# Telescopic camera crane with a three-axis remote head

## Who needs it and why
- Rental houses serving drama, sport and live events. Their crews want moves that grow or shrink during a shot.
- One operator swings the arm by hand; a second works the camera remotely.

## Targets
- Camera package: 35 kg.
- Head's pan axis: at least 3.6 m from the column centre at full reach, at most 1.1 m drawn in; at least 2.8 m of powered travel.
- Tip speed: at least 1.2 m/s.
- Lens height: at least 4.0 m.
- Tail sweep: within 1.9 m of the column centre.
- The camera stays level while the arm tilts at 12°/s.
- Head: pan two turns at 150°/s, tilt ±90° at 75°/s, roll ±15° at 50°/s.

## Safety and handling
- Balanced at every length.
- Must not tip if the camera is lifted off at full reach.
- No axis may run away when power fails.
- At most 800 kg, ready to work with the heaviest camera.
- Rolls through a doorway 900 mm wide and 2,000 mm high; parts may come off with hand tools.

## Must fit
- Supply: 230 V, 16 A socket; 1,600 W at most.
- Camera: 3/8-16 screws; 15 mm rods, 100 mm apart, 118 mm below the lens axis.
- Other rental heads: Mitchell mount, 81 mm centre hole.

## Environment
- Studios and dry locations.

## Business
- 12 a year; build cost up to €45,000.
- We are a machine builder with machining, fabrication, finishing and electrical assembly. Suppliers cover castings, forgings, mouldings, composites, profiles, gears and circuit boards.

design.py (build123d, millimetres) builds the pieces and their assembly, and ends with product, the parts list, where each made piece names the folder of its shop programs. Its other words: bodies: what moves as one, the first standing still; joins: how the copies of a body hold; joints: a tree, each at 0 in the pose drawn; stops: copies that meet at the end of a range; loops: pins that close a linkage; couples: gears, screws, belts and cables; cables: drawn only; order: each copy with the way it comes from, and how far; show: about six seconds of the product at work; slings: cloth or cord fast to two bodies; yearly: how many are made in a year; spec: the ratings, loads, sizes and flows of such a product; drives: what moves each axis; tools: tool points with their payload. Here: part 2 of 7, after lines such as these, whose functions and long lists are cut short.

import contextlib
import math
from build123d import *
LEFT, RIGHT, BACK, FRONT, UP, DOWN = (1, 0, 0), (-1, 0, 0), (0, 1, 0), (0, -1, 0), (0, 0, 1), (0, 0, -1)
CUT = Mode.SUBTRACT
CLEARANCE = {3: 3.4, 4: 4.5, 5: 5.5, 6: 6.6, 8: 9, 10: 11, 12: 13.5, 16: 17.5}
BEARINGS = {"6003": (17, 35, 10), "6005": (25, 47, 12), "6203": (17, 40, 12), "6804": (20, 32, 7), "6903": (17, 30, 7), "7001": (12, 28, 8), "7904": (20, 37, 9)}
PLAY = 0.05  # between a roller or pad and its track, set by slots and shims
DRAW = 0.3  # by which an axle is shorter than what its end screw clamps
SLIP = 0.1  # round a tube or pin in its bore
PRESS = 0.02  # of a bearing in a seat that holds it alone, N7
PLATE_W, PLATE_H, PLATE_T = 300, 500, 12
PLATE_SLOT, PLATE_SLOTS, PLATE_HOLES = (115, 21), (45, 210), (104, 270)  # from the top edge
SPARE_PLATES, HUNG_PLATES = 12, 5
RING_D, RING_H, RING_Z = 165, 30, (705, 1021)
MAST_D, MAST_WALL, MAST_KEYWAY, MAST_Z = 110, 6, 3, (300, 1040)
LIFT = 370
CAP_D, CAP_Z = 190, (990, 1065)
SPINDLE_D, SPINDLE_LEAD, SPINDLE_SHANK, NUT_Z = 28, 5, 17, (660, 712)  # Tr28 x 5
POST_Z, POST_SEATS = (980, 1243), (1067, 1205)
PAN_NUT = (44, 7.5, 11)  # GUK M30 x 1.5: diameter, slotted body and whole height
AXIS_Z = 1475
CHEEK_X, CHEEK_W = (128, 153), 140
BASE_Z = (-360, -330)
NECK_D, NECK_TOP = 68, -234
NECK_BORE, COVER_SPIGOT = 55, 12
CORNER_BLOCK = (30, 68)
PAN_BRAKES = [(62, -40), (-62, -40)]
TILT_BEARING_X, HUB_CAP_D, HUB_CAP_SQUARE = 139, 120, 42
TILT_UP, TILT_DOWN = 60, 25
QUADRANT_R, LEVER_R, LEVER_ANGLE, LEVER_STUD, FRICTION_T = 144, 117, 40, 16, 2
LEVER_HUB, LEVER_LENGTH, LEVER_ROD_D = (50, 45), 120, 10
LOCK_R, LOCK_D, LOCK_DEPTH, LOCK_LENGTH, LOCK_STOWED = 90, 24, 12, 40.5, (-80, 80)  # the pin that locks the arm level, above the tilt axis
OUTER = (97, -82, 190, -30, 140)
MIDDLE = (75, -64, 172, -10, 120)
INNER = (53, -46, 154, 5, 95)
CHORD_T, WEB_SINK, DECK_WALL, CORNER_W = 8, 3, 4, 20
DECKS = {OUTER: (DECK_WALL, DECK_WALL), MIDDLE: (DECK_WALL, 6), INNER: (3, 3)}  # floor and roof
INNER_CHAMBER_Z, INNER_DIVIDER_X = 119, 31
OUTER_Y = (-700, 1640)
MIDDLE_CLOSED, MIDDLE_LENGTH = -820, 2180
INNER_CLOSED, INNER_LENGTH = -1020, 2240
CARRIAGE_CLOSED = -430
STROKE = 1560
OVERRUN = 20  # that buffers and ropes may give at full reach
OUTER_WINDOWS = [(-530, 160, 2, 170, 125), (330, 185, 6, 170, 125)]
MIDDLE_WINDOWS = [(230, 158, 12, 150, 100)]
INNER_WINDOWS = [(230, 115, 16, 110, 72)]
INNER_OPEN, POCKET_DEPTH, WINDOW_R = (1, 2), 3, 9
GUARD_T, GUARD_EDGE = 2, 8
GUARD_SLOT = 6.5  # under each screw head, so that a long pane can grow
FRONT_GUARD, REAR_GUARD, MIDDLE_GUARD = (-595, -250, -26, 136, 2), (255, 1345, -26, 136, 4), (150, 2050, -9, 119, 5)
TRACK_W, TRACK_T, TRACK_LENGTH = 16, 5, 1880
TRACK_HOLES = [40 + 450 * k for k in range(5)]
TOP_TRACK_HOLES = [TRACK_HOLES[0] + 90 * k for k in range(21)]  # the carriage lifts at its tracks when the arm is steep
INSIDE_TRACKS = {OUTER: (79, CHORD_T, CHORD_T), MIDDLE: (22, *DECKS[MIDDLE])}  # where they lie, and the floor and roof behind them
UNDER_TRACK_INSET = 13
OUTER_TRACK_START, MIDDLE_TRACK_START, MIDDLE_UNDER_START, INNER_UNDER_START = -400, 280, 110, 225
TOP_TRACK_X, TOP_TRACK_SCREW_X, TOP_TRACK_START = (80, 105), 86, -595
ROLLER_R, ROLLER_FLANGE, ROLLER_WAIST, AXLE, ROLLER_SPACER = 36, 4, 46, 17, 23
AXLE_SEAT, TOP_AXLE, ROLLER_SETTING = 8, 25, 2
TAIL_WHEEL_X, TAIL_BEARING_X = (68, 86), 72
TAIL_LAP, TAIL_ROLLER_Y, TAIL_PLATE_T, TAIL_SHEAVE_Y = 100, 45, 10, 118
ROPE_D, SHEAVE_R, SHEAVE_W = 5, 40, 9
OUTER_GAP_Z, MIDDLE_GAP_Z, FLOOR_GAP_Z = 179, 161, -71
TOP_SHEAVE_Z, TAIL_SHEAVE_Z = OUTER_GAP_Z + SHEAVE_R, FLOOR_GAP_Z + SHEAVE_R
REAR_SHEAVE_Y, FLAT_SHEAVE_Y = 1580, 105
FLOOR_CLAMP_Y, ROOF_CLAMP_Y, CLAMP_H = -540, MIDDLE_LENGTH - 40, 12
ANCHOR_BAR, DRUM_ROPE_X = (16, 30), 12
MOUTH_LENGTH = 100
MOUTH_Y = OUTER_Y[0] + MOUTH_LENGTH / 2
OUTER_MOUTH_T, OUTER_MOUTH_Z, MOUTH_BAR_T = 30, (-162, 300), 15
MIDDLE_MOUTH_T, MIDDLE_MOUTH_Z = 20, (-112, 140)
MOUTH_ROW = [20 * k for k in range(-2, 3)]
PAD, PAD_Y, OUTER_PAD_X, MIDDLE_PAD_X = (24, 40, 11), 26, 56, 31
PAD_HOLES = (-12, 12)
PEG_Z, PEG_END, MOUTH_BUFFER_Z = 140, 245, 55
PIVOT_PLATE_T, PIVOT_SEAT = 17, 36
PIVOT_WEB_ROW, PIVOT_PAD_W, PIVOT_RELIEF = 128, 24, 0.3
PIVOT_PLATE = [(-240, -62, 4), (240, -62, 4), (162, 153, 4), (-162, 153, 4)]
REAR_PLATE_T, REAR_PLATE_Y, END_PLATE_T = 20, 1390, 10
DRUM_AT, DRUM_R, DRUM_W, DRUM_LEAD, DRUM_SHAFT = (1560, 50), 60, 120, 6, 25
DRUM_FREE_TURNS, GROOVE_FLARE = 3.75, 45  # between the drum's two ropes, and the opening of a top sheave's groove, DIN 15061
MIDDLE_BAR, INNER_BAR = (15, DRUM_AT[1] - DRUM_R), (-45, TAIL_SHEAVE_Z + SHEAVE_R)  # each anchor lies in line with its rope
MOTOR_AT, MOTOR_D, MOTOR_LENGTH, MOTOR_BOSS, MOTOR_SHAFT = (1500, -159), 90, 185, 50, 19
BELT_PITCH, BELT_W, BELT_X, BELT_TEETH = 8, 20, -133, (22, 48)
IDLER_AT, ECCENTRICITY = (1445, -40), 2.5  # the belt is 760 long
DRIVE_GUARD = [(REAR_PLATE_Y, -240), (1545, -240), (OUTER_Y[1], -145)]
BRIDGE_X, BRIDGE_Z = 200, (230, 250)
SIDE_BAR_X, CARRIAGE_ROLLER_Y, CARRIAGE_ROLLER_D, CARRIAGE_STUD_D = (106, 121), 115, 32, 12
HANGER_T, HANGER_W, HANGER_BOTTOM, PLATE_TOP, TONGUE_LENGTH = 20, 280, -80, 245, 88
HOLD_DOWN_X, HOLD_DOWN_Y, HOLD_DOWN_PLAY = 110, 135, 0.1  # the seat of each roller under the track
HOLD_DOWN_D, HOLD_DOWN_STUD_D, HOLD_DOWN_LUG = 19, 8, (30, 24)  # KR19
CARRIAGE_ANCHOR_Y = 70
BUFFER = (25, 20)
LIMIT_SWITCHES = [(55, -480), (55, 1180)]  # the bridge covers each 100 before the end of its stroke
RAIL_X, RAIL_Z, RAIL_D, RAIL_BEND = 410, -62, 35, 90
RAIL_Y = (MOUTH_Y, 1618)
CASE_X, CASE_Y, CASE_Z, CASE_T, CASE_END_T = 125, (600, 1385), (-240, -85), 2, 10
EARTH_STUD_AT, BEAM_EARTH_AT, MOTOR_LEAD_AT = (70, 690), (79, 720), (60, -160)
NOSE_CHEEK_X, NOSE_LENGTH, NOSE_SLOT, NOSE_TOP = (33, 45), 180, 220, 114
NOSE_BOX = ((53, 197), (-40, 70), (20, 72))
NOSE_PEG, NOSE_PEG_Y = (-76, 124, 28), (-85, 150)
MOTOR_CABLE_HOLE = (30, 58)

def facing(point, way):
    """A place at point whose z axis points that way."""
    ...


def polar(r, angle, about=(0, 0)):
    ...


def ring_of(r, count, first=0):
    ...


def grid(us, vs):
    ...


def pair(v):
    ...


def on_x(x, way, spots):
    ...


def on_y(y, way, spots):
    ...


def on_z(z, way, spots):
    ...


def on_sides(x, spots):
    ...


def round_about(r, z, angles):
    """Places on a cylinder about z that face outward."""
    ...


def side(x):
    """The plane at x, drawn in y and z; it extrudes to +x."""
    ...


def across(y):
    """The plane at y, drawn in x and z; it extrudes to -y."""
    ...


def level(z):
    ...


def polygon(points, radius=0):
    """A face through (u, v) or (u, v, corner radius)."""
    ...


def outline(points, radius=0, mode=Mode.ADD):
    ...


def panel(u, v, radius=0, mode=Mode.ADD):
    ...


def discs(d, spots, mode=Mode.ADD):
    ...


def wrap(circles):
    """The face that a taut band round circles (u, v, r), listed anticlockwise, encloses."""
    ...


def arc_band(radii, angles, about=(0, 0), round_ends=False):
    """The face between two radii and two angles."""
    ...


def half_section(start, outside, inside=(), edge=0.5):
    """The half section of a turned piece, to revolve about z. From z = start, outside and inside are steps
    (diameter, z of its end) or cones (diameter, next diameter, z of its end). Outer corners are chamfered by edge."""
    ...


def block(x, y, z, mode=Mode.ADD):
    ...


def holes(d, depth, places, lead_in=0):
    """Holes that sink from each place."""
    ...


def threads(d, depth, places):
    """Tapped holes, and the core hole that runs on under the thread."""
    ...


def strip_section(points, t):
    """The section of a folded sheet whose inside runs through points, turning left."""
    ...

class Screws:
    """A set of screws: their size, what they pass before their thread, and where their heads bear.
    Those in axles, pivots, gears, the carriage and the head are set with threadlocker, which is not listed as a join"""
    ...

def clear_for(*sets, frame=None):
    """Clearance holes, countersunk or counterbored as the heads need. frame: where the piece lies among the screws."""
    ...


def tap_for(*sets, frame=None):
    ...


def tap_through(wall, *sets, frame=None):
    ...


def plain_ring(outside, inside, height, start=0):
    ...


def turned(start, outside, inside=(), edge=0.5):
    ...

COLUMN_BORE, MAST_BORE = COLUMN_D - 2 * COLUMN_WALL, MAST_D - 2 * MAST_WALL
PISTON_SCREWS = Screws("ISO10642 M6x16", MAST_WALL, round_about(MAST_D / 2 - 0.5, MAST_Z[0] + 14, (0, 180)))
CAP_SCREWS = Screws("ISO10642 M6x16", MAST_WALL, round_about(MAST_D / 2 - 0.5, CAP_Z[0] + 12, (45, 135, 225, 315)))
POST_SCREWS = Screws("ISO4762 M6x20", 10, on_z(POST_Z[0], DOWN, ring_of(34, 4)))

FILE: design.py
def make_inner_column():
    with BuildPart() as mast:
        add(plain_ring(MAST_D, MAST_BORE, MAST_Z[1] - MAST_Z[0], MAST_Z[0]))
        with BuildSketch(across(MAST_D / 2)), Locations((0, RING_Z[1] - LIFT / 2)):
            SlotCenterToCenter(LIFT + 6, 10.2, rotation=90)
        extrude(amount=MAST_KEYWAY, mode=CUT)
        holes(CLEARANCE[6], 10, [p * Pos(0, 0, 0.5) for p in PISTON_SCREWS.places + CAP_SCREWS.places], lead_in=3.92)
    return mast.part


def make_column_piston():
    with BuildPart() as piston:
        revolve(half_section(MAST_Z[0] - 30, [(COLUMN_BORE - 0.4, MAST_Z[0]), (MAST_BORE - 0.3, MAST_Z[0] + 26)], [(72, MAST_Z[0] + 26)], edge=1), Axis.Z)
        holes(6, 24, PISTON_SCREWS.places)
    return piston.part


def make_column_cap():
    with BuildPart() as cap:
        revolve(half_section(CAP_Z[0], [(MAST_BORE - 0.3, MAST_Z[1]), (124, CAP_Z[1] - 10), (CAP_D, CAP_Z[1]), (60, POST_SEATS[0])], [(50.05, POST_SEATS[0])], edge=0.6), Axis.Z)
        threads(6, 13, [p * Pos(0, 0, -5.5) for p in CAP_SCREWS.places])
        tap_for(POST_SCREWS)
    return cap.part


def make_centre_post():
    low, high = POST_SEATS
    with BuildPart() as post:
        revolve(half_section(POST_Z[0], [(82, CAP_Z[0]), (50, low + 22), (40, high - 4), (30, high + 16), (27.6, high + 19.5), (30, high + 31), (26, POST_Z[1])], [(SPINDLE_SHANK + 0.5, POST_Z[1])]), Axis.Z)
        clear_for(POST_SCREWS)
    return post.part


def make_lower_pan_cone():
    return turned(0, [(62, 2), (76, 69, 20)], [(50, 20)], edge=0)


def make_lower_pan_cup():
    return turned(4.75, [(90, 21.75)], [(75.05, 69.1, 20), (69.1, 21.75)], edge=0)


def make_upper_pan_cone():
    return turned(1, [(42, 48, 16), (40, 17)], [(30, 17)], edge=0)


def make_upper_pan_cup():
    return turned(0, [(55, 13)], [(42.1, 1), (42.1, 46.9, 13)], edge=0)


def make_pan_lock_nut():
    """The nylon insert in its collar keeps the bearings' setting."""
    d, body, height = PAN_NUT
    with BuildPart() as nut:
        revolve(half_section(0, [(38, d, 2), (d, body), (38, height)], [(30, height)], edge=0), Axis.Z)
        with PolarLocations(d / 2, 4):
            Box(4, 5, 20, mode=CUT)
    return nut.part


# ======================================================================== Fork

HUB_BOTTOM = CAP_Z[1] + 1 - AXIS_Z
HUB_SCREWS = Screws("ISO4762 M8x35", 21, on_z(BASE_Z[1] - 9, UP, ring_of(58, 6)), sunk=9)
SPIGOT_D, NECK_SCREW_Z, NECK_SCREW_ANGLE = NECK_BORE - 0.2, NECK_TOP - 7, 90
NECK_SET_SCREW = Screws("ISO4026 M5x5", 0, round_about(SPIGOT_D / 2 + 5, NECK_SCREW_Z, [NECK_SCREW_ANGLE]))
CORNER_SCREWS = Screws("ISO4762 M10x45", 30, on_z(BASE_Z[0], DOWN, grid(pair(CHEEK_X[0] - 15), pair(20))))
CHEEK_BOLTS = Screws("ISO4017 M12x45", 25, on_sides(CHEEK_X[1], grid(pair(43), [-285])))
CHEEK_SCREWS = Screws("ISO7380 M6x40", 25, on_sides(CHEEK_X[1], grid((-56, -35, 0, 35, 56), [sum(BASE_Z) / 2])))
HUB_CAP_SPOTS = grid(pair(HUB_CAP_SQUARE / 2), pair(HUB_CAP_SQUARE / 2))
HUB_CAP_SCREWS = Screws("ISO10642 M6x16", 6, on_sides(CHEEK_X[1] + 6, HUB_CAP_SPOTS))
QUADRANT_X = OUTER[0] + PIVOT_PLATE_T + FRICTION_T
QUADRANT_SCREWS = Screws("ISO10642 M10x25", CHEEK_X[0] - QUADRANT_X, on_x(-QUADRANT_X, LEFT, [(-50, -25), (50, -25), (-34, 45), (34, 45)]))
LEVERS = [polar(LEVER_R, 90 + a) for a in pair(LEVER_ANGLE)]
SENSOR_LID_SCREWS = Screws("ISO10642 M4x10", 3, on_x(CHEEK_X[1] + 39, LEFT, ring_of(53, 4)))
SENSOR_SCREW = Screws("ISO10642 M8x30", 19, on_x(CHEEK_X[1] + 18, LEFT, [(0, 0)]))
HALF_TURN = Rot(0, 0, 180)
CAP_PLACE = facing((CHEEK_X[1], 0, 0), LEFT)
SENSOR_LEAD = round_about(HUB_CAP_D / 2, 29.5, [-60])


def make_pan_hub():
    low, high = (z - AXIS_Z for z in POST_SEATS)
    with BuildPart() as hub:
        revolve(half_section(HUB_BOTTOM, [(CAP_D, BASE_Z[0]), (NECK_D, NECK_TOP)], [(90, low + 21.75), (76, low + 28), (47, high), (NECK_BORE, NECK_TOP)], edge=0.8), Axis.Z)
        tap_for(HUB_SCREWS)
        holes(NECK_SET_SCREW.d, 8, round_about(NECK_D / 2, NECK_SCREW_Z, [NECK_SCREW_ANGLE]))
        holes(12.2, 60, on_z(BASE_Z[0], UP, PAN_BRAKES))
    return hub.part


def make_neck_cover():
    """It slips into the neck once the pan bearings are set, and a set screw holds it."""
    return turned(-COVER_SPIGOT, [(SPIGOT_D, 0), (NECK_D, 2)], [(48, -2), (26.5, 2)], edge=0.3)


def make_fork_base():
    with BuildPart() as base:
        with BuildSketch(level(BASE_Z[0])):
            panel(pair(CHEEK_X[0]), pair(CHEEK_W / 2))
            Circle(NECK_D / 2 + 0.1, mode=CUT)
            discs(10, PAN_BRAKES, CUT)
        extrude(amount=BASE_Z[1] - BASE_Z[0])
        clear_for(HUB_SCREWS)
        clear_for(CORNER_SCREWS)
        tap_for(CHEEK_SCREWS)
    return base.part


def make_corner_block():
    with BuildPart() as piece:
        block((CHEEK_X[0] - CORNER_BLOCK[0], CHEEK_X[0]), pair(CHEEK_W / 2), (BASE_Z[1], BASE_Z[1] + CORNER_BLOCK[1]))
        tap_for(CORNER_SCREWS)
        holes(12, 60, CHEEK_BOLTS.places)
    return piece.part


def make_pan_brake_pad():
    return turned(0, [(12, HUB_BOTTOM * -1 + BASE_Z[0] - 1)])


def make_pan_brake_lever():
    with BuildPart() as lever:
        for x, z, w, h in ((0, 22, 14, 11), (24, 27, 12, 9), (52, 38, 14, 10), (78, 43, 15, 9)):
            with BuildSketch(side(x)), Locations((0, z)):
                Ellipse(w / 2, h / 2)
        loft()
        revolve(half_section(-40, [(10, 0), (16, 8), (22, 19, 31)], edge=0.8), Axis.Z)
    return lever.part


def make_fork_cheek():
    with BuildPart() as cheek:
        with BuildSketch(side(CHEEK_X[0])):
            outline([(-CHEEK_W / 2, BASE_Z[0]), (CHEEK_W / 2, BASE_Z[0]), (CHEEK_W / 2, CHEEK_W / 2, CHEEK_W / 2), (-CHEEK_W / 2, CHEEK_W / 2, CHEEK_W / 2)])
            Circle(20, mode=CUT)
        extrude(amount=CHEEK_X[1] - CHEEK_X[0])
        holes(47, CHEEK_X[1] - TILT_BEARING_X, [CAP_PLACE], lead_in=0.5)
        clear_for(CHEEK_BOLTS)
        clear_for(CHEEK_SCREWS)
        tap_for(HUB_CAP_SCREWS)
        tap_for(QUADRANT_SCREWS, frame=HALF_TURN)
    return cheek.part


def make_hub_cap():
    with BuildPart() as cap:
        revolve(half_section(-2, [(46.9, 0), (HUB_CAP_D, 6)], [(40, 1), (0, 6)], edge=0.6), Axis.Z)
        clear_for(HUB_CAP_SCREWS, frame=CAP_PLACE)
    return cap.part


def make_sensor_housing():
    with BuildPart() as housing:
        revolve(half_section(-2, [(46.9, 0), (HUB_CAP_D, 36)], [(40, 6), (76, 8), (80.1, 22), (96, 36)], edge=0.6), Axis.Z)
        clear_for(HUB_CAP_SCREWS, frame=CAP_PLACE)
        tap_for(SENSOR_LID_SCREWS, frame=CAP_PLACE)
        holes(10, 16, SENSOR_LEAD)
    return housing.part


def make_sensor_lid():
    with BuildPart() as lid:
        add(plain_ring(HUB_CAP_D, 0, 3, 36))
        clear_for(SENSOR_LID_SCREWS, frame=CAP_PLACE)
    return lid.part


def make_tilt_encoder_stator():
    return plain_ring(80, 50.6, 12, 8)


def make_tilt_encoder_rotor():
    return plain_ring(50, 30, 10, 8)


def make_sensor_hub():
    with BuildPart() as hub:
        revolve(half_section(-1, [(24, 6), (36, 8), (29.96, 18)], [(CLEARANCE[8], 18 - 4.46), (CLEARANCE[8], 17.92, 18)], edge=0.3), Axis.Z)
    return hub.part


def make_brake_quadrant():
    slot = (90 - LEVER_ANGLE - TILT_UP, 90 + LEVER_ANGLE + TILT_DOWN)
    with BuildPart() as quadrant:
        with BuildSketch(side(-CHEEK_X[0])):
            Circle(QUADRANT_R)
            panel(pair(QUADRANT_R + 1), (-QUADRANT_R - 1, -50), mode=CUT)
            Circle(22, mode=CUT)
            add(arc_band((LEVER_R - LEVER_STUD / 2 - 0.25, LEVER_R + LEVER_STUD / 2 + 0.25), slot, round_ends=True), mode=CUT)
            discs(LOCK_D + 2 * SLIP, [(0, LOCK_R)], CUT)
        extrude(amount=CHEEK_X[0] - QUADRANT_X)
        clear_for(QUADRANT_SCREWS)
    return quadrant.part


def make_arm_lock_pin():
    """It goes through the brake quadrant into the pivot plate, and a star knob through it holds it there."""
    return turned(0, [(LOCK_D, LOCK_LENGTH)], [(CLEARANCE[10], LOCK_LENGTH)], edge=1)


def make_friction_washer():
    return plain_ring(46, LEVER_STUD + 0.5, FRICTION_T)


def make_thrust_washer():
    return make_friction_washer()


def make_lever_stud():
    return plain_ring(LEVER_STUD, 0, 55, -55)


LEVER_ROD = Location(Plane((0, 0, LEVER_HUB[1] - 10), x_dir=BACK, z_dir=(math.cos(math.radians(6)), 0, math.sin(math.radians(6)))))


def make_lever_hub():
    d, h = LEVER_HUB
    with BuildPart() as hub:
        revolve(half_section(0, [(d, h - 4), (d, d - 8, h)]), Axis.Z)
        threads(LEVER_STUD, 22, on_z(0, DOWN, [(0, 0)]))
        holes(LEVER_ROD_D, 31, [LEVER_ROD * Pos(0, 0, 38)])
    return hub.part


def make_lever_rod():
    return turned(8, [(LEVER_ROD_D + 0.04, LEVER_LENGTH + 10)])


def make_ball_knob():
    with BuildPart() as knob:
        Sphere(12.5)
        holes(LEVER_ROD_D, 16, on_z(-12.5, DOWN, [(0, 0)]))
    return knob.part


# ======================================================================== Beams and tracks
# The outer beam's pieces are drawn from the tilt axis, the other beams' from their front ends.

def along_tracks(start, xs, spots=TRACK_HOLES):
    return grid(xs, [start + y for y in spots])


def inside_track_screws(beam, start):
    x, *walls = INSIDE_TRACKS[beam]
    return [Screws(f"ISO10642 M4x{wall + 4}", wall, on_z(z, way, along_tracks(start, pair(x)))) for wall, z, way in zip(walls, beam[1:], (DOWN, UP))]


def under_track_screws(beam, start):
    return Screws("ISO10642 M4x10", TRACK_T, on_z(beam[1] - TRACK_T, DOWN, along_tracks(start, pair(beam[0] - UNDER_TRACK_INSET))))


def pad_screws(beam, front, x):
    return Screws("ISO10642 M4x16", OUTER[2] - MIDDLE[2] - PAD[2], on_z(beam[2], UP, grid(pair(x), [front + PAD_Y + y for y in PAD_HOLES])))


def guard_spots(guard):
    front, rear, low, high, count = guard
    return grid([front + 12 + round((rear - front - 24) * k / (count - 1)) for k in range(count)], (low + GUARD_EDGE, high - GUARD_EDGE))


def guard_screws(beam, *guards):
    return Screws("ISO7380 M4x6", GUARD_T, on_sides(beam[0] - WEB_SINK + GUARD_T, [spot for guard in guards for spot in guard_spots(guard)]))


def clamp_screws(z, y):
    return Screws("ISO10642 M4x16", CLAMP_H, on_z(z + CLAMP_H, UP, grid(pair(8), (y - 12, y + 12))))


def tail_spots(rows):
    return grid((-80, -50, -20), rows)


MIDDLE_TAIL_ROWS, INNER_TAIL_ROWS = (-33, 142), (-18, 106)
OUTER_TRACK_SCREWS = inside_track_screws(OUTER, OUTER_TRACK_START)
MIDDLE_TRACK_SCREWS = inside_track_screws(MIDDLE, MIDDLE_TRACK_START)
MIDDLE_UNDER_SCREWS = under_track_screws(MIDDLE, MIDDLE_UNDER_START)
INNER_UNDER_SCREWS = under_track_screws(INNER, INNER_UNDER_START)
TOP_TRACK_SCREWS = Screws("ISO10642 M4x10", TRACK_T, on_z(OUTER[2] + TRACK_T, UP, along_tracks(TOP_TRACK_START, pair(TOP_TRACK_SCREW_X), TOP_TRACK_HOLES)))
OUTER_PAD_SCREWS = pad_screws(OUTER, OUTER_Y[0], OUTER_PAD_X)
MIDDLE_PAD_SCREWS = pad_screws(MIDDLE, 0, MIDDLE_PAD_X)
OUTER_GUARD_SCREWS = guard_screws(OUTER, FRONT_GUARD, REAR_GUARD)
MIDDLE_GUARD_SCREWS = guard_screws(MIDDLE, MIDDLE_GUARD)
FLOOR_CLAMP_SCREWS = clamp_screws(OUTER[1] + DECK_WALL, FLOOR_CLAMP_Y)
ROOF_CLAMP_SCREWS = clamp_screws(MIDDLE[2], ROOF_CLAMP_Y)
MIDDLE_TAIL_SCREWS = Screws("ISO10642 M6x16", CHORD_T, on_sides(MIDDLE[0], [(MIDDLE_LENGTH + y, z) for y, z in tail_spots(MIDDLE_TAIL_ROWS)]))
INNER_TAIL_SCREWS = Screws("ISO10642 M6x16", CHORD_T, on_sides(INNER[0], [(INNER_LENGTH + y, z) for y, z in tail_spots(INNER_TAIL_ROWS)]))
OUTER_MOUTH_SCREWS = Screws("ISO10642 M6x40", OUTER_MOUTH_T, on_sides(OUTER[0] + OUTER_MOUTH_T, [(MOUTH_Y + y, z) for y, z in grid(MOUTH_ROW, [172]) + grid(pair(40), (-42, -64))]))
MIDDLE_MOUTH_SCREWS = Screws("ISO10642 M6x30", MIDDLE_MOUTH_T, on_sides(MIDDLE[0] + MIDDLE_MOUTH_T, grid([MOUTH_LENGTH / 2 + y for y in MOUTH_ROW], (-22, 130))))
PIVOT_FACE = OUTER[0] + PIVOT_PLATE_T
PIVOT_WEB_SCREWS = Screws("ISO10642 M6x25", PIVOT_PLATE_T + WEB_SINK, on_sides(PIVOT_FACE, grid((-150, -50, 50, 150), [PIVOT_WEB_ROW])))
PIVOT_CHORD_SCREWS = Screws("ISO10642 M6x25", PIVOT_PLATE_T, on_sides(PIVOT_FACE, grid((-215, -130, -45, 45, 130, 215), [-48])))
REAR_FACE = OUTER[0] + REAR_PLATE_T
REAR_PLATE_SCREWS = Screws("ISO10642 M8x30", REAR_PLATE_T, on_sides(REAR_FACE, grid((1410, 1470, 1530, 1620), [165]) + grid((1410, 1530, 1580), [-52])))
LIMIT_SWITCH_SCREWS = Screws("ISO4762 M4x35", 31, [p for x, y in LIMIT_SWITCHES for p in on_z(OUTER[2] + 31, UP, [(x, y - 14), (x, y + 14)])], sunk=5)
STOP_BAR_Y = CARRIAGE_CLOSED + STROKE + PLATE_W / 2 + BUFFER[1]
STOP_BAR_SCREWS = Screws("ISO4762 M8x40", 32.5, on_z(OUTER[2] + 32.5, UP, grid(pair(80), [STOP_BAR_Y + 12])), sunk=7.5)
CASE_ROOF_SCREWS = Screws("ISO7380 M6x10", OUTER[1] - CASE_Z[1], on_z(CASE_Z[1], DOWN, grid(pair(79), (650, 950, 1335))))
TAG_T, TOOTH_T = 0.8, 0.7
BEAM_EARTH_SCREW = Screws("ISO7380 M6x12", OUTER[1] - CASE_Z[1] + TOOTH_T + TAG_T, on_z(CASE_Z[1] - TOOTH_T - TAG_T, DOWN, [BEAM_EARTH_AT]))
BEAM_STOP_Y = OUTER_Y[0] + PAD_Y + PAD[1] - MIDDLE_CLOSED + STROKE + OVERRUN
BEAM_STOP_SCREWS = Screws("ISO10642 M5x20", CLAMP_H, on_z(MIDDLE[2] + CLAMP_H, UP, grid(pair(OUTER_PAD_X), [BEAM_STOP_Y + y for y in PAD_HOLES])))
NOSE_SCREWS = Screws("ISO7380 M8x20", CHORD_T, on_sides(INNER[0], grid((45, 140), [-22]) + grid((45, 140), [106])))
NOSE_PEG_SCREWS = Screws("ISO7380 M6x45", NOSE_PEG[2] / 2 - NOSE_PEG[0] - INNER[0], on_x(NOSE_PEG[0] - NOSE_PEG[2] / 2, RIGHT, grid((30, 125), [NOSE_PEG[1]])))
NOSE_BOX_SCREWS = Screws("ISO4762 M6x25", 15, on_x(NOSE_CHEEK_X[1] + 15, LEFT, grid([NOSE_BOX[1][1] + 14], (NOSE_BOX[2][0] + 12, NOSE_BOX[2][1] - 12))))


def mouth_roller_z(beam):
    return beam[1] - TRACK_T - ROLLER_R


def tail_roller_z(host):
    """The two rollers that run on the tracks inside that beam."""
    _, floor, roof = INSIDE_TRACKS[host]
    return host[1] + floor + TRACK_T + ROLLER_R + PLAY, host[2] - roof - TRACK_T - ROLLER_R


def beam_section(beam, top_pads=True):
    w, floor, roof, web_low, web_high = beam
    both_sides = lambda half: half + [(-p[0], *p[1:]) for p in half[::-1]]
    inside, pad, (floor_t, roof_t) = w - CHORD_T, w - CHORD_T - CORNER_W, DECKS[beam]
    top = [(inside, roof - CHORD_T), (pad, roof - CHORD_T), (pad, roof - roof_t)] if top_pads else [(inside, INNER_CHAMBER_Z - roof_t)]
    skin = both_sides([(w, floor, 3), (w, web_low - WEB_SINK), (w - WEB_SINK, web_low), (w - WEB_SINK, web_high), (w, web_high + WEB_SINK), (w, roof, 3)])
    hollows = [both_sides([(pad, floor + floor_t), (pad, floor + CHORD_T), (inside, floor + CHORD_T), *top])]
    if not top_pads:
        for x0, x1 in (pair(INNER_DIVIDER_X - roof_t), (INNER_DIVIDER_X, inside), (-inside, -INNER_DIVIDER_X)):
            hollows.append([(x0, INNER_CHAMBER_Z), (x1, INNER_CHAMBER_Z), (x1, roof - roof_t), (x0, roof - roof_t)])
    return Face(polygon(skin).outer_wire(), [polygon(hollow).outer_wire() for hollow in hollows])


def windows(beam, rows):
    """Triangles in pairs, whose shared diagonal falls toward the front."""
    middle, faces = (beam[3] + beam[4]) / 2, []
    for first, pitch, count, length, height in rows:
        for k in range(count):
            y, s = first + k * pitch, 1 if k % 2 else -1
            faces.append(polygon([(y + s * length / 3, middle + s * height / 2), (y + s * length / 3, middle - s * height / 2), (y - 2 * s * length / 3, middle - s * height / 2)], WINDOW_R))
    return faces


def cut_through(beam, faces):
    with BuildSketch(side(0)) as sketch:
        add(faces)
    extrude(sketch.sketch, beam[0], both=True, mode=CUT)


def roller_notch(beam, front, half):
    with BuildSketch(level(beam[1])) as notch:
        panel(pair(half + 2), (front - 10, front + MOUTH_LENGTH - 12), 5)
    extrude(notch.sketch, CHORD_T, mode=CUT)


def make_outer_beam():
    with BuildPart() as beam:
        extrude(across(OUTER_Y[1]) * beam_section(OUTER), OUTER_Y[1] - OUTER_Y[0], dir=FRONT)
        cut_through(OUTER, windows(OUTER, OUTER_WINDOWS))
        holes(40, 2 * OUTER[0], on_x(OUTER[0], LEFT, [DRUM_AT]))
        holes(12, 2 * OUTER[0], on_x(OUTER[0], LEFT, [(0, LOCK_R)]))  # room for the tip of the lock pin's knob
        roller_notch(OUTER, OUTER_Y[0], roller_half(MIDDLE))
        with BuildSketch(level(OUTER[2])):
            panel(pair(10), (MOUTH_Y - 36, MOUTH_Y + 36), 4)
            panel(pair(10), (REAR_SHEAVE_Y - 36, REAR_SHEAVE_Y + 50), 4)
        extrude(amount=-DECK_WALL, mode=CUT)
        clear_for(*OUTER_TRACK_SCREWS, OUTER_PAD_SCREWS)
        tap_through(CHORD_T, TOP_TRACK_SCREWS, OUTER_GUARD_SCREWS, FLOOR_CLAMP_SCREWS, OUTER_MOUTH_SCREWS, PIVOT_WEB_SCREWS, PIVOT_CHORD_SCREWS,
                    REAR_PLATE_SCREWS, LIMIT_SWITCH_SCREWS, STOP_BAR_SCREWS, CASE_ROOF_SCREWS, BEAM_EARTH_SCREW)
    return beam.part


def make_middle_beam():
    with BuildPart() as beam:
        extrude(across(MIDDLE_LENGTH) * beam_section(MIDDLE), MIDDLE_LENGTH, dir=FRONT)
        cut_through(MIDDLE, windows(MIDDLE, MIDDLE_WINDOWS))
        roller_notch(MIDDLE, 0, roller_half(INNER))
        holes(AXLE, DECKS[MIDDLE][1], on_z(MIDDLE[2], UP, [(0, FLAT_SHEAVE_Y)]))
        clear_for(*MIDDLE_TRACK_SCREWS, MIDDLE_PAD_SCREWS, MIDDLE_TAIL_SCREWS)
        tap_through(CHORD_T, MIDDLE_UNDER_SCREWS, MIDDLE_GUARD_SCREWS, ROOF_CLAMP_SCREWS, BEAM_STOP_SCREWS, MIDDLE_MOUTH_SCREWS)
    return beam.part


def make_inner_beam():
    triangles = windows(INNER, INNER_WINDOWS)
    with BuildPart() as beam:
        extrude(across(INNER_LENGTH) * beam_section(INNER, top_pads=False), INNER_LENGTH, dir=FRONT)
        cut_through(INNER, [triangles[k] for k in INNER_OPEN])
        with BuildSketch(side(INNER[0] - WEB_SINK - POCKET_DEPTH), side(WEB_SINK - INNER[0])):
            add(triangles)
        extrude(amount=POCKET_DEPTH, mode=CUT)
        with BuildSketch(level(INNER[1])):
            panel(pair(NOSE_CHEEK_X[1]), (-10, NOSE_SLOT), 5)
        extrude(amount=CHORD_T, mode=CUT)
        holes(10, CHORD_T, on_x(INNER[0], LEFT, [MOTOR_CABLE_HOLE]))
        clear_for(INNER_TAIL_SCREWS, NOSE_SCREWS, NOSE_BOX_SCREWS)
        tap_through(CHORD_T, INNER_UNDER_SCREWS, NOSE_PEG_SCREWS)
    return beam.part


def track(x, hole_x, d, lead_in=0, spots=TRACK_HOLES):
    with BuildPart() as strip:
        block(x, (0, TRACK_LENGTH), (0, TRACK_T))
        holes(d, TRACK_T, on_z(TRACK_T, UP, grid([hole_x], spots)), lead_in)
    return strip.part


def make_inside_track():
    return track(pair(TRACK_W / 2), 0, 4)


def make_under_track():
    return track(pair(TRACK_W / 2), 0, CLEARANCE[4], 2.23)


def make_carriage_track():
    return track(TOP_TRACK_X, TOP_TRACK_SCREW_X, CLEARANCE[4], 2.23, TOP_TRACK_HOLES)


def guard(sizes):
    with BuildPart() as pane:
        with BuildSketch():
            panel(sizes[:2], sizes[2:4], 4)
            with Locations(*guard_spots(sizes)):
                SlotOverall(GUARD_SLOT, CLEARANCE[4], mode=CUT)
        extrude(amount=GUARD_T)
    return pane.part


def make_front_guard():
    return guard(FRONT_GUARD)


def make_rear_guard():
    return guard(REAR_GUARD)


def make_middle_guard():
    return guard(MIDDLE_GUARD)


def make_mouth_pad():
    with BuildPart() as pad:
        block(pair(PAD[0] / 2), pair(PAD[1] / 2), (PLAY - PAD[2], 0))
        holes(4, PAD[2], on_z(0, UP, grid([0], PAD_HOLES)))
    return pad.part


def make_pad_shim():
    with BuildPart() as shim:
        with BuildSketch():
            Rectangle(*PAD[:2])
            discs(CLEARANCE[4], grid([0], PAD_HOLES), CUT)
        extrude(amount=-1)
    return shim.part


def make_beam_stop():
    """It rides on the middle beam, and meets the mouth pad once the carriage's buffers are spent, or if a rope parts."""
    with BuildPart() as stop:
        block(pair(PAD[0] / 2), pair(PAD[1] / 2), (MIDDLE[2], MIDDLE[2] + CLAMP_H))
        clear_for(BEAM_STOP_SCREWS, frame=Pos(OUTER_PAD_X, BEAM_STOP_Y, 0))
    return stop.part


def make_rope_clamp():
    """The rope is threaded through it, and ends in a swaged stop that is not drawn"""
    with BuildPart() as clamp:
        block(pair(13), pair(20), (0, CLAMP_H))
        holes(ROPE_D + 0.5, 40, on_y(20, BACK, [(0, OUTER_GAP_Z - MIDDLE[2])]))
        clear_for(clamp_screws(0, 0))
    return clamp.part


# ======================================================================== Rollers and sheaves

def roller_half(beam=None):
    """Half the width of the roller under that beam, or of a tail roller."""
    return (beam[0] - UNDER_TRACK_INSET if beam else INSIDE_TRACKS[MIDDLE][0]) + TRACK_W / 2 + ROLLER_FLANGE


def roller(half):
    """A spool with two treads, and a flange outside each that keeps the beam in line."""
    d, rim, tread, seat = 2 * ROLLER_R, half - ROLLER_FLANGE + 0.1, half - ROLLER_FLANGE - TRACK_W - 1, half - BEARINGS["6203"][2]
    flange, bore = d + 2 * ROLLER_FLANGE, BEARINGS["6203"][1] - PRESS
    return turned(-half, [(flange, -rim), (d, -tread), (ROLLER_WAIST, tread), (d, rim), (flange, half)], [(bore, -seat), (34, seat), (bore, half)])


def make_outer_mouth_roller():
    return roller(roller_half(MIDDLE))


def make_middle_mouth_roller():
    return roller(roller_half(INNER))


def make_tail_roller():
    return roller(roller_half())


def make_tail_wheel():
    """It runs in a corner of the outer beam, where the wall carries its load."""
    rim, end, seat = INSIDE_TRACKS[OUTER][0] - TRACK_W / 2 - 0.1, TAIL_WHEEL_X[1], TAIL_BEARING_X + BEARINGS["6203"][2]
    return turned(TAIL_WHEEL_X[0], [(2 * (ROLLER_R + ROLLER_FLANGE), rim), (2 * ROLLER_R, end)], [(BEARINGS["6203"][1] - PRESS, seat), (34, end)])


WHEEL_CAP_X = (TAIL_BEARING_X + BEARINGS["6203"][2], TAIL_WHEEL_X[1])


def make_wheel_shaft():
    half = WHEEL_CAP_X[0] - DRAW
    with BuildPart() as shaft:
        revolve(half_section(-half, [(AXLE - 0.02, half)]), Axis.Z)
        ends = on_z(half, UP, [(0, 0)]) + on_z(-half, DOWN, [(0, 0)])
        threads(6, 16, ends)
        holes(6, 3, ends, lead_in=2)
    return shaft.part


def make_wheel_cap():
    return turned(WHEEL_CAP_X[0], [(22, WHEEL_CAP_X[1])], [(9.44, 13.44, WHEEL_CAP_X[1])], edge=0)


def axle(half, d=AXLE):
    with BuildPart() as shaft:
        revolve(half_section(-half, [(d - 0.02, half)]), Axis.Z)
        threads(10, 19, on_z(half, UP, [(0, 0)]) + on_z(-half, DOWN, [(0, 0)]))
    return shaft.part


def make_top_axle():
    return axle(OUTER[0] + AXLE_SEAT, TOP_AXLE)


def make_outer_axle():
    return axle(OUTER[0] + AXLE_SEAT)


def make_middle_axle():
    return axle(MIDDLE[0] + AXLE_SEAT)


def make_middle_tail_axle():
    return axle(MIDDLE[0] - CHORD_T - DRAW)


def make_inner_axle():
    return axle(INNER[0] - CHORD_T - DRAW)


def spacer(length):
    return plain_ring(21, 18, length)


def make_roller_spacer():
    return spacer(ROLLER_SPACER)


def make_top_sheave_spacer():
    return plain_ring(32, 26, OUTER[0] - BEARINGS["6005"][2] / 2)


def make_tail_tube():
    return spacer(2 * (MIDDLE[0] - CHORD_T - TAIL_PLATE_T))


def make_wheel_spacer():
    return spacer(TAIL_BEARING_X - MIDDLE[0] + CHORD_T)


def make_tail_sheave_spacer():
    return spacer(MIDDLE[0] - CHORD_T - TAIL_PLATE_T - 3.5)


def make_shim_ring():
    return plain_ring(24, AXLE, 1)


def make_axle_washer():
    """It bears on the inner ring only."""
    return turned(0, [(21, 4)], [(10.5, 4)], edge=0)


def sheave(z, bearing, shoulder_d, flare=0):
    _, seat_d, seat = BEARINGS[bearing]
    groove_r = ROPE_D / 2 + 0.2
    with BuildPart() as wheel:
        revolve(half_section(z[0], [(2 * SHEAVE_R + ROPE_D, z[1])], [(shoulder_d, -seat / 2), (seat_d - PRESS, z[1])], edge=0.3), Axis.Z)
        with BuildSketch(Plane.XZ), Locations((SHEAVE_R + 5, 0)):
            add(wrap([(-5, 0, groove_r), (5, 0, groove_r + 10 * math.sin(math.radians(flare / 2)))]))
        revolve(axis=Axis.Z, mode=CUT)
    return wheel.part


def make_sheave():
    return sheave(pair(SHEAVE_W / 2), "6903", 26)


def make_top_sheave():
    """It carries both beams' pull twice: 4.2 kN with the arm at 60 degrees."""
    return sheave((-8, 6), "6005", 41, GROOVE_FLARE)


def make_sheave_pin():
    with BuildPart() as pin:
        revolve(half_section(-5.5, [(21, -3.5), (AXLE - 0.02, MIDDLE[2] - MIDDLE_GAP_Z - 0.5)], [(10, MIDDLE[2] - MIDDLE_GAP_Z - 0.5)], edge=0.3), Axis.Z)
    return pin.part


def make_pin_spacer():
    length = MIDDLE[2] - DECKS[MIDDLE][1] - MIDDLE_GAP_Z - 3.5
    return turned(0, [(21, length)], [(AXLE + 0.5, length)], edge=0)


def make_rope_anchor():
    """Swaged terminal: an M8 stud toward +z, and the sleeve with its 6 mm flats."""
    with BuildPart() as anchor:
        revolve(half_section(-50, [(6, 8, -46), (8, 22)], edge=0.4), Axis.Z)
        for x in pair(4.5):
            block((x - 1.5, x + 1.5), pair(5), (-40, -30), CUT)
    return anchor.part


# ======================================================================== Tails and mouths

def bar_screws(beam, bar):
    return Screws("ISO10642 M6x20", TAIL_PLATE_T, on_sides(beam[0] - CHORD_T, grid([bar[0]], (bar[1] - 8, bar[1] + 8))))


def tail_holes(host, rows):
    """The lower axle is drawn down its slot until the rollers have no play, and clamped there."""
    low, high = tail_roller_z(host)
    discs(AXLE, [(TAIL_ROLLER_Y, high)], CUT)
    with Locations((TAIL_ROLLER_Y, low)):
        SlotCenterToCenter(ROLLER_SETTING, AXLE + 0.2, rotation=90, mode=CUT)
    discs(6, tail_spots(rows), CUT)


def bar_holes(bar):
    """Countersunk from both faces, so that one plate serves both sides."""
    holes(CLEARANCE[6], TAIL_PLATE_T, on_sides(TAIL_PLATE_T / 2, grid([bar[0]], (bar[1] - 8, bar[1] + 8))), lead_in=3.42)


def make_middle_tail_plate():
    with BuildPart() as plate:
        with BuildSketch(side(-TAIL_PLATE_T / 2)):
            outline([(-TAIL_LAP, -54, 4), (TAIL_SHEAVE_Y + 20, -54, 18), (TAIL_SHEAVE_Y + 20, -12, 18), (70, 20, 20), (70, 163, 18), (-TAIL_LAP, 163, 4)])
            panel((-80, 15), (20, 110), 15, CUT)
            tail_holes(OUTER, MIDDLE_TAIL_ROWS)
            discs(AXLE, [(TAIL_SHEAVE_Y, TAIL_SHEAVE_Z)], CUT)
        extrude(amount=TAIL_PLATE_T)
        bar_holes(MIDDLE_BAR)
    return plate.part


def inner_tail_plate(rope_lug):
    top = [(35, 148, 6), (35, 165.5, 2), (10, 165.5, 2)] if rope_lug else [(10, 148, 15)]
    with BuildPart() as plate:
        with BuildSketch(side(-TAIL_PLATE_T / 2)):
            outline([(-TAIL_LAP, -37, 4), (70, -37, 15), (70, 148, 15), *top, (10, 114, 6), (-TAIL_LAP, 114, 4)])
            panel((-80, 15), (35, 85), 15, CUT)
            tail_holes(MIDDLE, INNER_TAIL_ROWS)
        extrude(amount=TAIL_PLATE_T)
        bar_holes(INNER_BAR)
        if rope_lug:
            holes(ROPE_D + 0.5, 25, on_y(10, FRONT, [(0, MIDDLE_GAP_Z)]))  # a rope's swaged stop bears behind it
    return plate.part


def make_inner_tail_plate():
    return inner_tail_plate(rope_lug=True)


def make_plain_tail_plate():
    """The inner beam's right tail plate travels under the rope's standing run."""
    return inner_tail_plate(rope_lug=False)

def anchor_bar(beam, x):
    half = beam[0] - CHORD_T - TAIL_PLATE_T
    with BuildPart() as bar:
        block(pair(half), pair(ANCHOR_BAR[0] / 2), pair(ANCHOR_BAR[1] / 2))
        tap_for(bar_screws(beam, (0, 0)))
        holes(CLEARANCE[8], ANCHOR_BAR[0], on_y(ANCHOR_BAR[0] / 2, BACK, [(x, 0)]))
    return bar.part


def make_middle_anchor_bar():
    return anchor_bar(MIDDLE, DRUM_ROPE_X)


def make_inner_anchor_bar():
    return anchor_bar(INNER, 0)


MOUTH_FACE = OUTER[0] + OUTER_MOUTH_T
AT_MOUTH, AT_MIDDLE_MOUTH = Pos(0, MOUTH_Y, 0), Pos(0, MOUTH_LENGTH / 2, 0)
OUTER_AXLE_SCREWS, TOP_AXLE_SCREWS = (Screws("ISO10642 M10x35", OUTER_MOUTH_T - AXLE_SEAT, on_sides(MOUTH_FACE, [(MOUTH_Y, z)])) for z in (mouth_roller_z(MIDDLE), TOP_SHEAVE_Z))
MIDDLE_AXLE_SCREWS = Screws("ISO10642 M10x25", MIDDLE_MOUTH_T - AXLE_SEAT, on_sides(MIDDLE[0] + MIDDLE_MOUTH_T, [(MOUTH_LENGTH / 2, mouth_roller_z(INNER))]))
MOUTH_BAR_SCREWS = Screws("ISO10642 M6x40", OUTER_MOUTH_T, on_sides(MOUTH_FACE, grid((MOUTH_Y - 35, MOUTH_Y + 35), [OUTER_MOUTH_Z[0] + MOUTH_BAR_T / 2])))
MOUTH_BUFFERS = [facing((MIDDLE[0] + MIDDLE_MOUTH_T / 2, y, MOUTH_BUFFER_Z), (0, y, 0)) for y in pair(MOUTH_LENGTH / 2)]
MOUTH_FEET = on_z(OUTER_MOUTH_Z[0], DOWN, grid(pair(80), [MOUTH_Y]))
FRONT_PEG_SCREW = Screws("ISO10642 M10x50", OUTER_MOUTH_T, on_x(OUTER[0], RIGHT, [(MOUTH_Y, RAIL_Z)]))
TRIM_PEG_SCREW = Screws("ISO10642 M10x50", OUTER_MOUTH_T, on_x(OUTER[0], RIGHT, [(MOUTH_Y, PEG_Z)]))


def axle_seats(d, screws, frame=None):
    holes(d, AXLE_SEAT, screws.thread_mouths(frame))


def make_outer_mouth_plate():
    low, high = OUTER_MOUTH_Z
    with BuildPart() as plate:
        with BuildSketch(side(OUTER[0])):
            outline([(-50, low, 4), (50, low, 4), (50, high - 55, 20), (40, high, 8), (-40, high, 8), (-50, high - 55, 20)])
            panel(pair(28), (high - 46, high - 12), 8, CUT)
            panel(pair(28), (-15, 100), 12, CUT)
        extrude(amount=OUTER_MOUTH_T)
        clear_for(OUTER_MOUTH_SCREWS, OUTER_AXLE_SCREWS, TOP_AXLE_SCREWS, MOUTH_BAR_SCREWS, FRONT_PEG_SCREW, TRIM_PEG_SCREW, frame=AT_MOUTH)
        axle_seats(AXLE, OUTER_AXLE_SCREWS, AT_MOUTH)
        axle_seats(TOP_AXLE, TOP_AXLE_SCREWS, AT_MOUTH)
    return plate.part


def make_mouth_bar():
    with BuildPart() as bar:
        block(pair(OUTER[0]), pair(MOUTH_LENGTH / 2), (OUTER_MOUTH_Z[0], OUTER_MOUTH_Z[0] + MOUTH_BAR_T))
        tap_for(MOUTH_BAR_SCREWS, frame=AT_MOUTH)
        holes(6, MOUTH_BAR_T, [AT_MOUTH.inverse() * p for p in MOUTH_FEET])
    return bar.part


def make_middle_mouth_plate():
    low, high = MIDDLE_MOUTH_Z
    with BuildPart() as plate:
        with BuildSketch(side(MIDDLE[0])):
            outline([(-50, low, 20), (50, low, 20), (50, high, 6), (-50, high, 6)])
            panel(pair(30), (-4, 112), 10, CUT)
        extrude(amount=MIDDLE_MOUTH_T)
        clear_for(MIDDLE_MOUTH_SCREWS, MIDDLE_AXLE_SCREWS, frame=AT_MIDDLE_MOUTH)
        axle_seats(AXLE, MIDDLE_AXLE_SCREWS, AT_MIDDLE_MOUTH)
        threads(6, 12, MOUTH_BUFFERS)
    return plate.part


def make_trim_peg():
    length = PEG_END - MOUTH_FACE
    with BuildPart() as peg:
        revolve(half_section(0, [(40, length / 2), (30, length)], edge=1), Axis.Z)
        threads(10, 28, on_z(0, DOWN, [(0, 0)]) + on_z(length, UP, [(0, 0)]))
    return peg.part


# ======================================================================== Pivot

def make_pivot_plate():
    """It bears on the beam along its two rows of screws only: on a pad in the sunk web, and on the lower chord."""
    with BuildPart() as plate:
        with BuildSketch(side(OUTER[0] - WEB_SINK)):
            outline(PIVOT_PLATE)
            Circle(PIVOT_SEAT / 2, mode=CUT)
            discs(LEVER_STUD, LEVERS, CUT)
        extrude(amount=PIVOT_PLATE_T + WEB_SINK)
        for z, depth in (((-70, OUTER[3] + 0.2), WEB_SINK), ((-70, PIVOT_WEB_ROW - PIVOT_PAD_W / 2), PIVOT_RELIEF), ((OUTER[4] - 0.2, 160), WEB_SINK + PIVOT_RELIEF)):
            block((OUTER[0] - WEB_SINK, OUTER[0] - WEB_SINK + depth), pair(250), z, CUT)
        holes(46, WEB_SINK, on_x(OUTER[0] - WEB_SINK, RIGHT, [(0, 0)]))
        clear_for(PIVOT_WEB_SCREWS, PIVOT_CHORD_SCREWS)
        holes(LOCK_D + 2 * SLIP, LOCK_DEPTH, on_x(PIVOT_FACE, LEFT, [(0, LOCK_R)]), lead_in=1)
        holes(10, PIVOT_PLATE_T + WEB_SINK, on_x(PIVOT_FACE, LEFT, [(0, LOCK_R)]))
    return plate.part


def make_pivot_stub():
    with BuildPart() as stub:
        revolve(half_section(OUTER[0] - WEB_SINK + PIVOT_RELIEF, [(45, OUTER[0]), (PIVOT_SEAT + 0.05, PIVOT_FACE), (30, TILT_BEARING_X), (25, CHEEK_X[1] - 1)]), Axis.Z)
        threads(8, 14, on_z(CHEEK_X[1] - 1, UP, [(0, 0)]))
    return stub.part


# ======================================================================== Telescope drive

PULLEY_D = [BELT_PITCH * teeth / math.pi - 1.37 for teeth in BELT_TEETH]  # HTD 8M
PULLEY_W, DRUM_KEY, DRUM_KEYS = BELT_W + 6, 8, ((0, 80), (-BELT_X - 2, 25))  # where each key lies, and its length
DRUM_D, ROPE_END_Z, ROPE_END_R = 2 * DRUM_R - 1, 49, 45
ECCENTRIC_HEAD, ECCENTRIC_FLATS = (27, 33), 19
PULLEY_END = BELT_X - PULLEY_W / 2
DRUM_BEARING_X = REAR_FACE - BEARINGS["6005"][2]
BELT_WHEELS = [(*MOTOR_AT, PULLEY_D[0] / 2), (*DRUM_AT, PULLEY_D[1] / 2), (*IDLER_AT, PULLEY_D[0] / 2)]
COVER_LUGS = [(1470, 112), (1585, -115), (1432, -120)]
REAR_AXLE_SCREWS = Screws("ISO10642 M10x25", REAR_PLATE_T - AXLE_SEAT, on_sides(REAR_FACE, [(REAR_SHEAVE_Y, TOP_SHEAVE_Z)]))
REAR_PEG_SCREWS = Screws("ISO10642 M10x40", REAR_PLATE_T, [facing((s * OUTER[0], RAIL_Y[1], RAIL_Z), (-s, 0, 0)) for s in (1, -1)])
MOTOR_SCREWS = Screws("ISO10642 M6x30", REAR_PLATE_T, on_x(-REAR_FACE, RIGHT, [polar(35, 45 + 90 * k, MOTOR_AT) for k in range(4)]))
ECCENTRIC_SCREW = Screws("ISO4762 M8x45", 33, on_x(-REAR_FACE - 33, RIGHT, [(IDLER_AT[0], IDLER_AT[1] - ECCENTRICITY)]))
BELT_COVER_SCREWS = Screws("ISO7380 M5x12", 4, on_x(-REAR_FACE - 4, RIGHT, COVER_LUGS))
END_PLATE_SCREWS = Screws("ISO10642 M8x25", END_PLATE_T, on_y(OUTER_Y[1] + END_PLATE_T, BACK, grid(pair(OUTER[0] + REAR_PLATE_T / 2), (-120, -10, 110, 225))))
DRIVE_GUARD_SCREWS = Screws("ISO7380 M5x12", CASE_T, on_z(DRIVE_GUARD[0][1] - CASE_T, DOWN, grid(pair(OUTER[0] + REAR_PLATE_T / 2), (1410, 1520))))
DRUM_SHAFT_SCREWS = Screws("ISO4017 M10x25", 4, on_x(REAR_FACE + 4, LEFT, [DRUM_AT]) + on_x(PULLEY_END - 4, RIGHT, [DRUM_AT]))
MOTOR_SHAFT_SCREW = Screws("ISO4017 M10x25", 4, on_x(PULLEY_END - 4, RIGHT, [MOTOR_AT]))
ROPE_SET_SCREWS = Screws("ISO4026 M8x8", 0, [facing((-ROPE_END_R, 0, s * (ROPE_END_Z + ROPE_D / 2 + 8)), (0, 0, s)) for s in pair(1)])
AT_MOTOR, AT_DRUM = facing((-OUTER[0], *MOTOR_AT), RIGHT), facing((0, *DRUM_AT), RIGHT)


def rear_plate(sign):
    with BuildPart() as plate:
        with BuildSketch(side(OUTER[0] if sign > 0 else -REAR_FACE)):
            outline([*DRIVE_GUARD[:1], (*DRIVE_GUARD[1], 1.5 * CASE_T), DRIVE_GUARD[2], (OUTER_Y[1], 245), (1550, 245, 10), (1525, 185, 10), (REAR_PLATE_Y, 185, 6)])
            discs(40, [DRUM_AT], CUT)
            if sign < 0:
                discs(MOTOR_BOSS, [MOTOR_AT], CUT)
        extrude(amount=REAR_PLATE_T)
        holes(BEARINGS["6005"][1] - PRESS, REAR_FACE - DRUM_BEARING_X, on_sides(REAR_FACE, [DRUM_AT]), lead_in=0.5)
        clear_for(REAR_PLATE_SCREWS, REAR_AXLE_SCREWS, REAR_PEG_SCREWS, MOTOR_SCREWS)
        axle_seats(TOP_AXLE, REAR_AXLE_SCREWS)
        tap_for(END_PLATE_SCREWS, DRIVE_GUARD_SCREWS, BELT_COVER_SCREWS)
        tap_through(REAR_PLATE_T, ECCENTRIC_SCREW)
    return plate.part


def make_left_rear_plate():
    return rear_plate(1)


def make_right_rear_plate():
    return rear_plate(-1)


def make_end_plate():
    with BuildPart() as plate:
        with BuildSketch(across(OUTER_Y[1] + END_PLATE_T)):
            panel(pair(REAR_FACE), (DRIVE_GUARD[2][1], 245), 4)
            discs(CLEARANCE[8], [(-SHEAVE_R, MIDDLE_GAP_Z)], CUT)
        extrude(amount=END_PLATE_T)
        clear_for(END_PLATE_SCREWS)
    return plate.part


def make_drive_guard():
    with BuildPart() as sheet:
        extrude(side(-REAR_FACE) * strip_section(DRIVE_GUARD, CASE_T), 2 * REAR_FACE, dir=LEFT)
        clear_for(DRIVE_GUARD_SCREWS)
    return sheet.part


def keyway(bore, w, z):
    """DIN 6885, on the +x side of a hub."""
    block((0, bore / 2 + 0.42 * w), pair(w / 2), z, CUT)


def make_rope_drum():
    """A thread of DRUM_LEAD is its rope groove. One rope winds on as the other winds off; each has at least two dead turns, and its end clamped in a hole."""
    with BuildPart() as drum:
        revolve(half_section(-DRUM_W / 2, [(DRUM_D, DRUM_W / 2)], [(DRUM_SHAFT, DRUM_W / 2)]), Axis.Z)
        keyway(DRUM_SHAFT, DRUM_KEY, pair(DRUM_W / 2))
        holes(ROPE_D + 0.5, 30, [p for z in pair(ROPE_END_Z) for p in round_about(DRUM_D / 2, z, [180])])
        threads(8, DRUM_W / 2 - ROPE_END_Z + 3, [p * Pos(0, 0, 0.5) for p in ROPE_SET_SCREWS.places])
    return drum.part


def make_drum_shaft():
    with BuildPart() as shaft:
        revolve(half_section(-REAR_FACE + 0.3, [(DRUM_SHAFT - 0.02, -PULLEY_END - 0.3)]), Axis.Z)
        threads(10, 24, on_z(-REAR_FACE + 0.3, DOWN, [(0, 0)]) + on_z(-PULLEY_END - 0.3, UP, [(0, 0)]))
        with BuildSketch(side(DRUM_SHAFT / 2 - 4)):
            for z, length in DRUM_KEYS:
                with Locations((0, z)):
                    SlotOverall(length, DRUM_KEY, rotation=90)
        extrude(amount=4, mode=CUT)
    return shaft.part


def parallel_key(z, length):
    with BuildPart() as key:
        with BuildSketch(side(DRUM_SHAFT / 2 - 4)), Locations((0, z)):
            SlotOverall(length, DRUM_KEY, rotation=90)
        extrude(amount=7)
    return key.part


def make_drum_key():
    return parallel_key(*DRUM_KEYS[0])


def make_pulley_key():
    return parallel_key(*DRUM_KEYS[1])


def make_drum_spacer():
    return plain_ring(32, 26, DRUM_BEARING_X - DRUM_W / 2)


def pulley(d, bore, key_w, hub):
    with BuildPart() as wheel:
        revolve(half_section(-PULLEY_W / 2 - hub, [(bore + 7, -PULLEY_W / 2), (d + 8, 2 - PULLEY_W / 2), (d, PULLEY_W / 2 - 2), (d + 8, PULLEY_W / 2)], [(bore, PULLEY_W / 2)], edge=0.3), Axis.Z)
        keyway(bore, key_w, pair(PULLEY_W))
    return wheel.part


def make_drum_pulley():
    return pulley(PULLEY_D[1], DRUM_SHAFT, DRUM_KEY, -BELT_X - PULLEY_W / 2 - REAR_FACE)


def make_motor_pulley():
    return pulley(PULLEY_D[0], MOTOR_SHAFT, 6, 3)


def make_toothed_belt():
    """Belt and pulleys are drawn without their teeth"""
    with BuildPart() as belt:
        with BuildSketch(side(BELT_X - BELT_W / 2)):
            add(wrap([(y, z, r + 2.5) for y, z, r in BELT_WHEELS]))
            add(wrap(BELT_WHEELS), mode=CUT)
        extrude(amount=BELT_W)
    return belt.part


def make_eccentric():
    """A 19 mm spanner turns it, and the screw through it clamps it."""
    with BuildPart() as pin:
        revolve(half_section(5, [(AXLE - 0.02, ECCENTRIC_HEAD[0] + 1)], edge=0.3), Axis.Z)
        with BuildSketch(level(ECCENTRIC_HEAD[0])):
            RegularPolygon(ECCENTRIC_FLATS / 2, 6, major_radius=False)
        extrude(amount=ECCENTRIC_HEAD[1] - ECCENTRIC_HEAD[0])
        holes(CLEARANCE[8], 28, on_z(ECCENTRIC_HEAD[1], UP, [(0, ECCENTRICITY)]))
    return pin.part


def make_eccentric_washer():
    return plain_ring(24, 8.4, 5)


def make_idler_inner_ring():
    return plain_ring(25, AXLE, 22)


def make_idler_outer_ring():
    return plain_ring(PULLEY_D[0], 25.1, 22)


def make_belt_cover():
    room = lambda wall: wrap([(y, z, r + 7 + wall) for y, z, r in BELT_WHEELS])
    with BuildPart() as cover:
        extrude(side(-REAR_FACE) * room(2.5), 46, dir=RIGHT)
        fillet(cover.faces().sort_by(Axis.X)[0].edges(), 4)
        for (y, z), (wy, wz, r) in zip(COVER_LUGS, (BELT_WHEELS[1], BELT_WHEELS[0], BELT_WHEELS[0])):
            extrude(side(-REAR_FACE) * wrap([(y, z, 8), (wy, wz, 14)]), 4, dir=RIGHT)
        extrude(side(-REAR_FACE) * room(0), 43, dir=RIGHT, mode=CUT)
        clear_for(BELT_COVER_SCREWS)
    return cover.part


def make_telescope_motor():
    with BuildPart() as motor:
        with BuildSketch():
            RectangleRounded(MOTOR_D, MOTOR_D, 14)
        extrude(amount=-24)
        revolve(half_section(-MOTOR_LENGTH, [(72, -MOTOR_LENGTH + 30), (80, -75), (MOTOR_D, -1), (MOTOR_BOSS, 3)], edge=1), Axis.Z)
        holes(MOTOR_SHAFT + 6.2, 30, on_z(3, UP, [(0, 0)]))
        tap_for(MOTOR_SCREWS, frame=AT_MOTOR)
    return motor.part


def make_telescope_motor_shaft():
    end = -PULLEY_END - OUTER[0] - 0.3
    with BuildPart() as shaft:
        revolve(half_section(-26.9, [(MOTOR_SHAFT + 6, REAR_PLATE_T), (MOTOR_SHAFT, end)]), Axis.Z)
        block((6, MOTOR_SHAFT / 2 + 2.4), pair(3), (end - 24, end - 3))
        threads(10, 24, on_z(end, UP, [(0, 0)]))
    return shaft.part


# ======================================================================== Carriage

KEEPER_Z = OUTER[2] - 0.3
TONGUE_Z = PLATE_TOP - PLATE_SLOTS[0] + PLATE_SLOT[1] / 2 - 10
CARRIAGE_ROLLER_Z = OUTER[2] + TRACK_T + CARRIAGE_ROLLER_D / 2
HOLD_DOWNS = grid(pair(HOLD_DOWN_Y), [OUTER[2] - HOLD_DOWN_PLAY - HOLD_DOWN_D / 2])
HOLD_DOWN_LUG_Y = PLATE_W / 2 - HOLD_DOWN_LUG[0]
SIDE_BAR_MIDDLE, HANGER_FACE = sum(SIDE_BAR_X) / 2, BRIDGE_X + HANGER_T
BRIDGE_SCREWS = Screws("ISO10642 M8x35", BRIDGE_Z[1] - BRIDGE_Z[0], on_z(BRIDGE_Z[1], UP, grid(pair(SIDE_BAR_MIDDLE), (-80, 0, 80))))
KEEPER_SCREWS = Screws("ISO10642 M5x20", 10, on_z(KEEPER_Z - 10, DOWN, grid(pair(SIDE_BAR_MIDDLE), (-100, -40, 40, 100))))
HANGER_SCREWS = Screws("ISO10642 M8x35", HANGER_T, on_sides(HANGER_FACE, grid((-105, -35, 35, 105), [sum(BRIDGE_Z) / 2])))
TONGUE_SCREWS = Screws("ISO10642 M8x40", HANGER_T, [p for s in (1, -1) for p in on_x(s * BRIDGE_X, (-s, 0, 0), grid((-40, 0, 40), [TONGUE_Z]))])
WEIGHT_BOLTS = Screws("ISO4017 M16x80", HUNG_PLATES * PLATE_T, on_sides(HANGER_FACE + HUNG_PLATES * PLATE_T, [(0, PLATE_TOP - PLATE_HOLES[0])]))
ANCHOR_BLOCK_SCREWS = Screws("ISO4762 M6x30", 18, on_z(BRIDGE_Z[1] + 18, UP, grid(pair(17), pair(CARRIAGE_ANCHOR_Y))), sunk=6)
CARRIAGE_BUFFERS = [facing((x, y, CARRIAGE_ROLLER_Z), (0, y, 0)) for x, y in grid(pair(SIDE_BAR_MIDDLE), pair(PLATE_W / 2))]
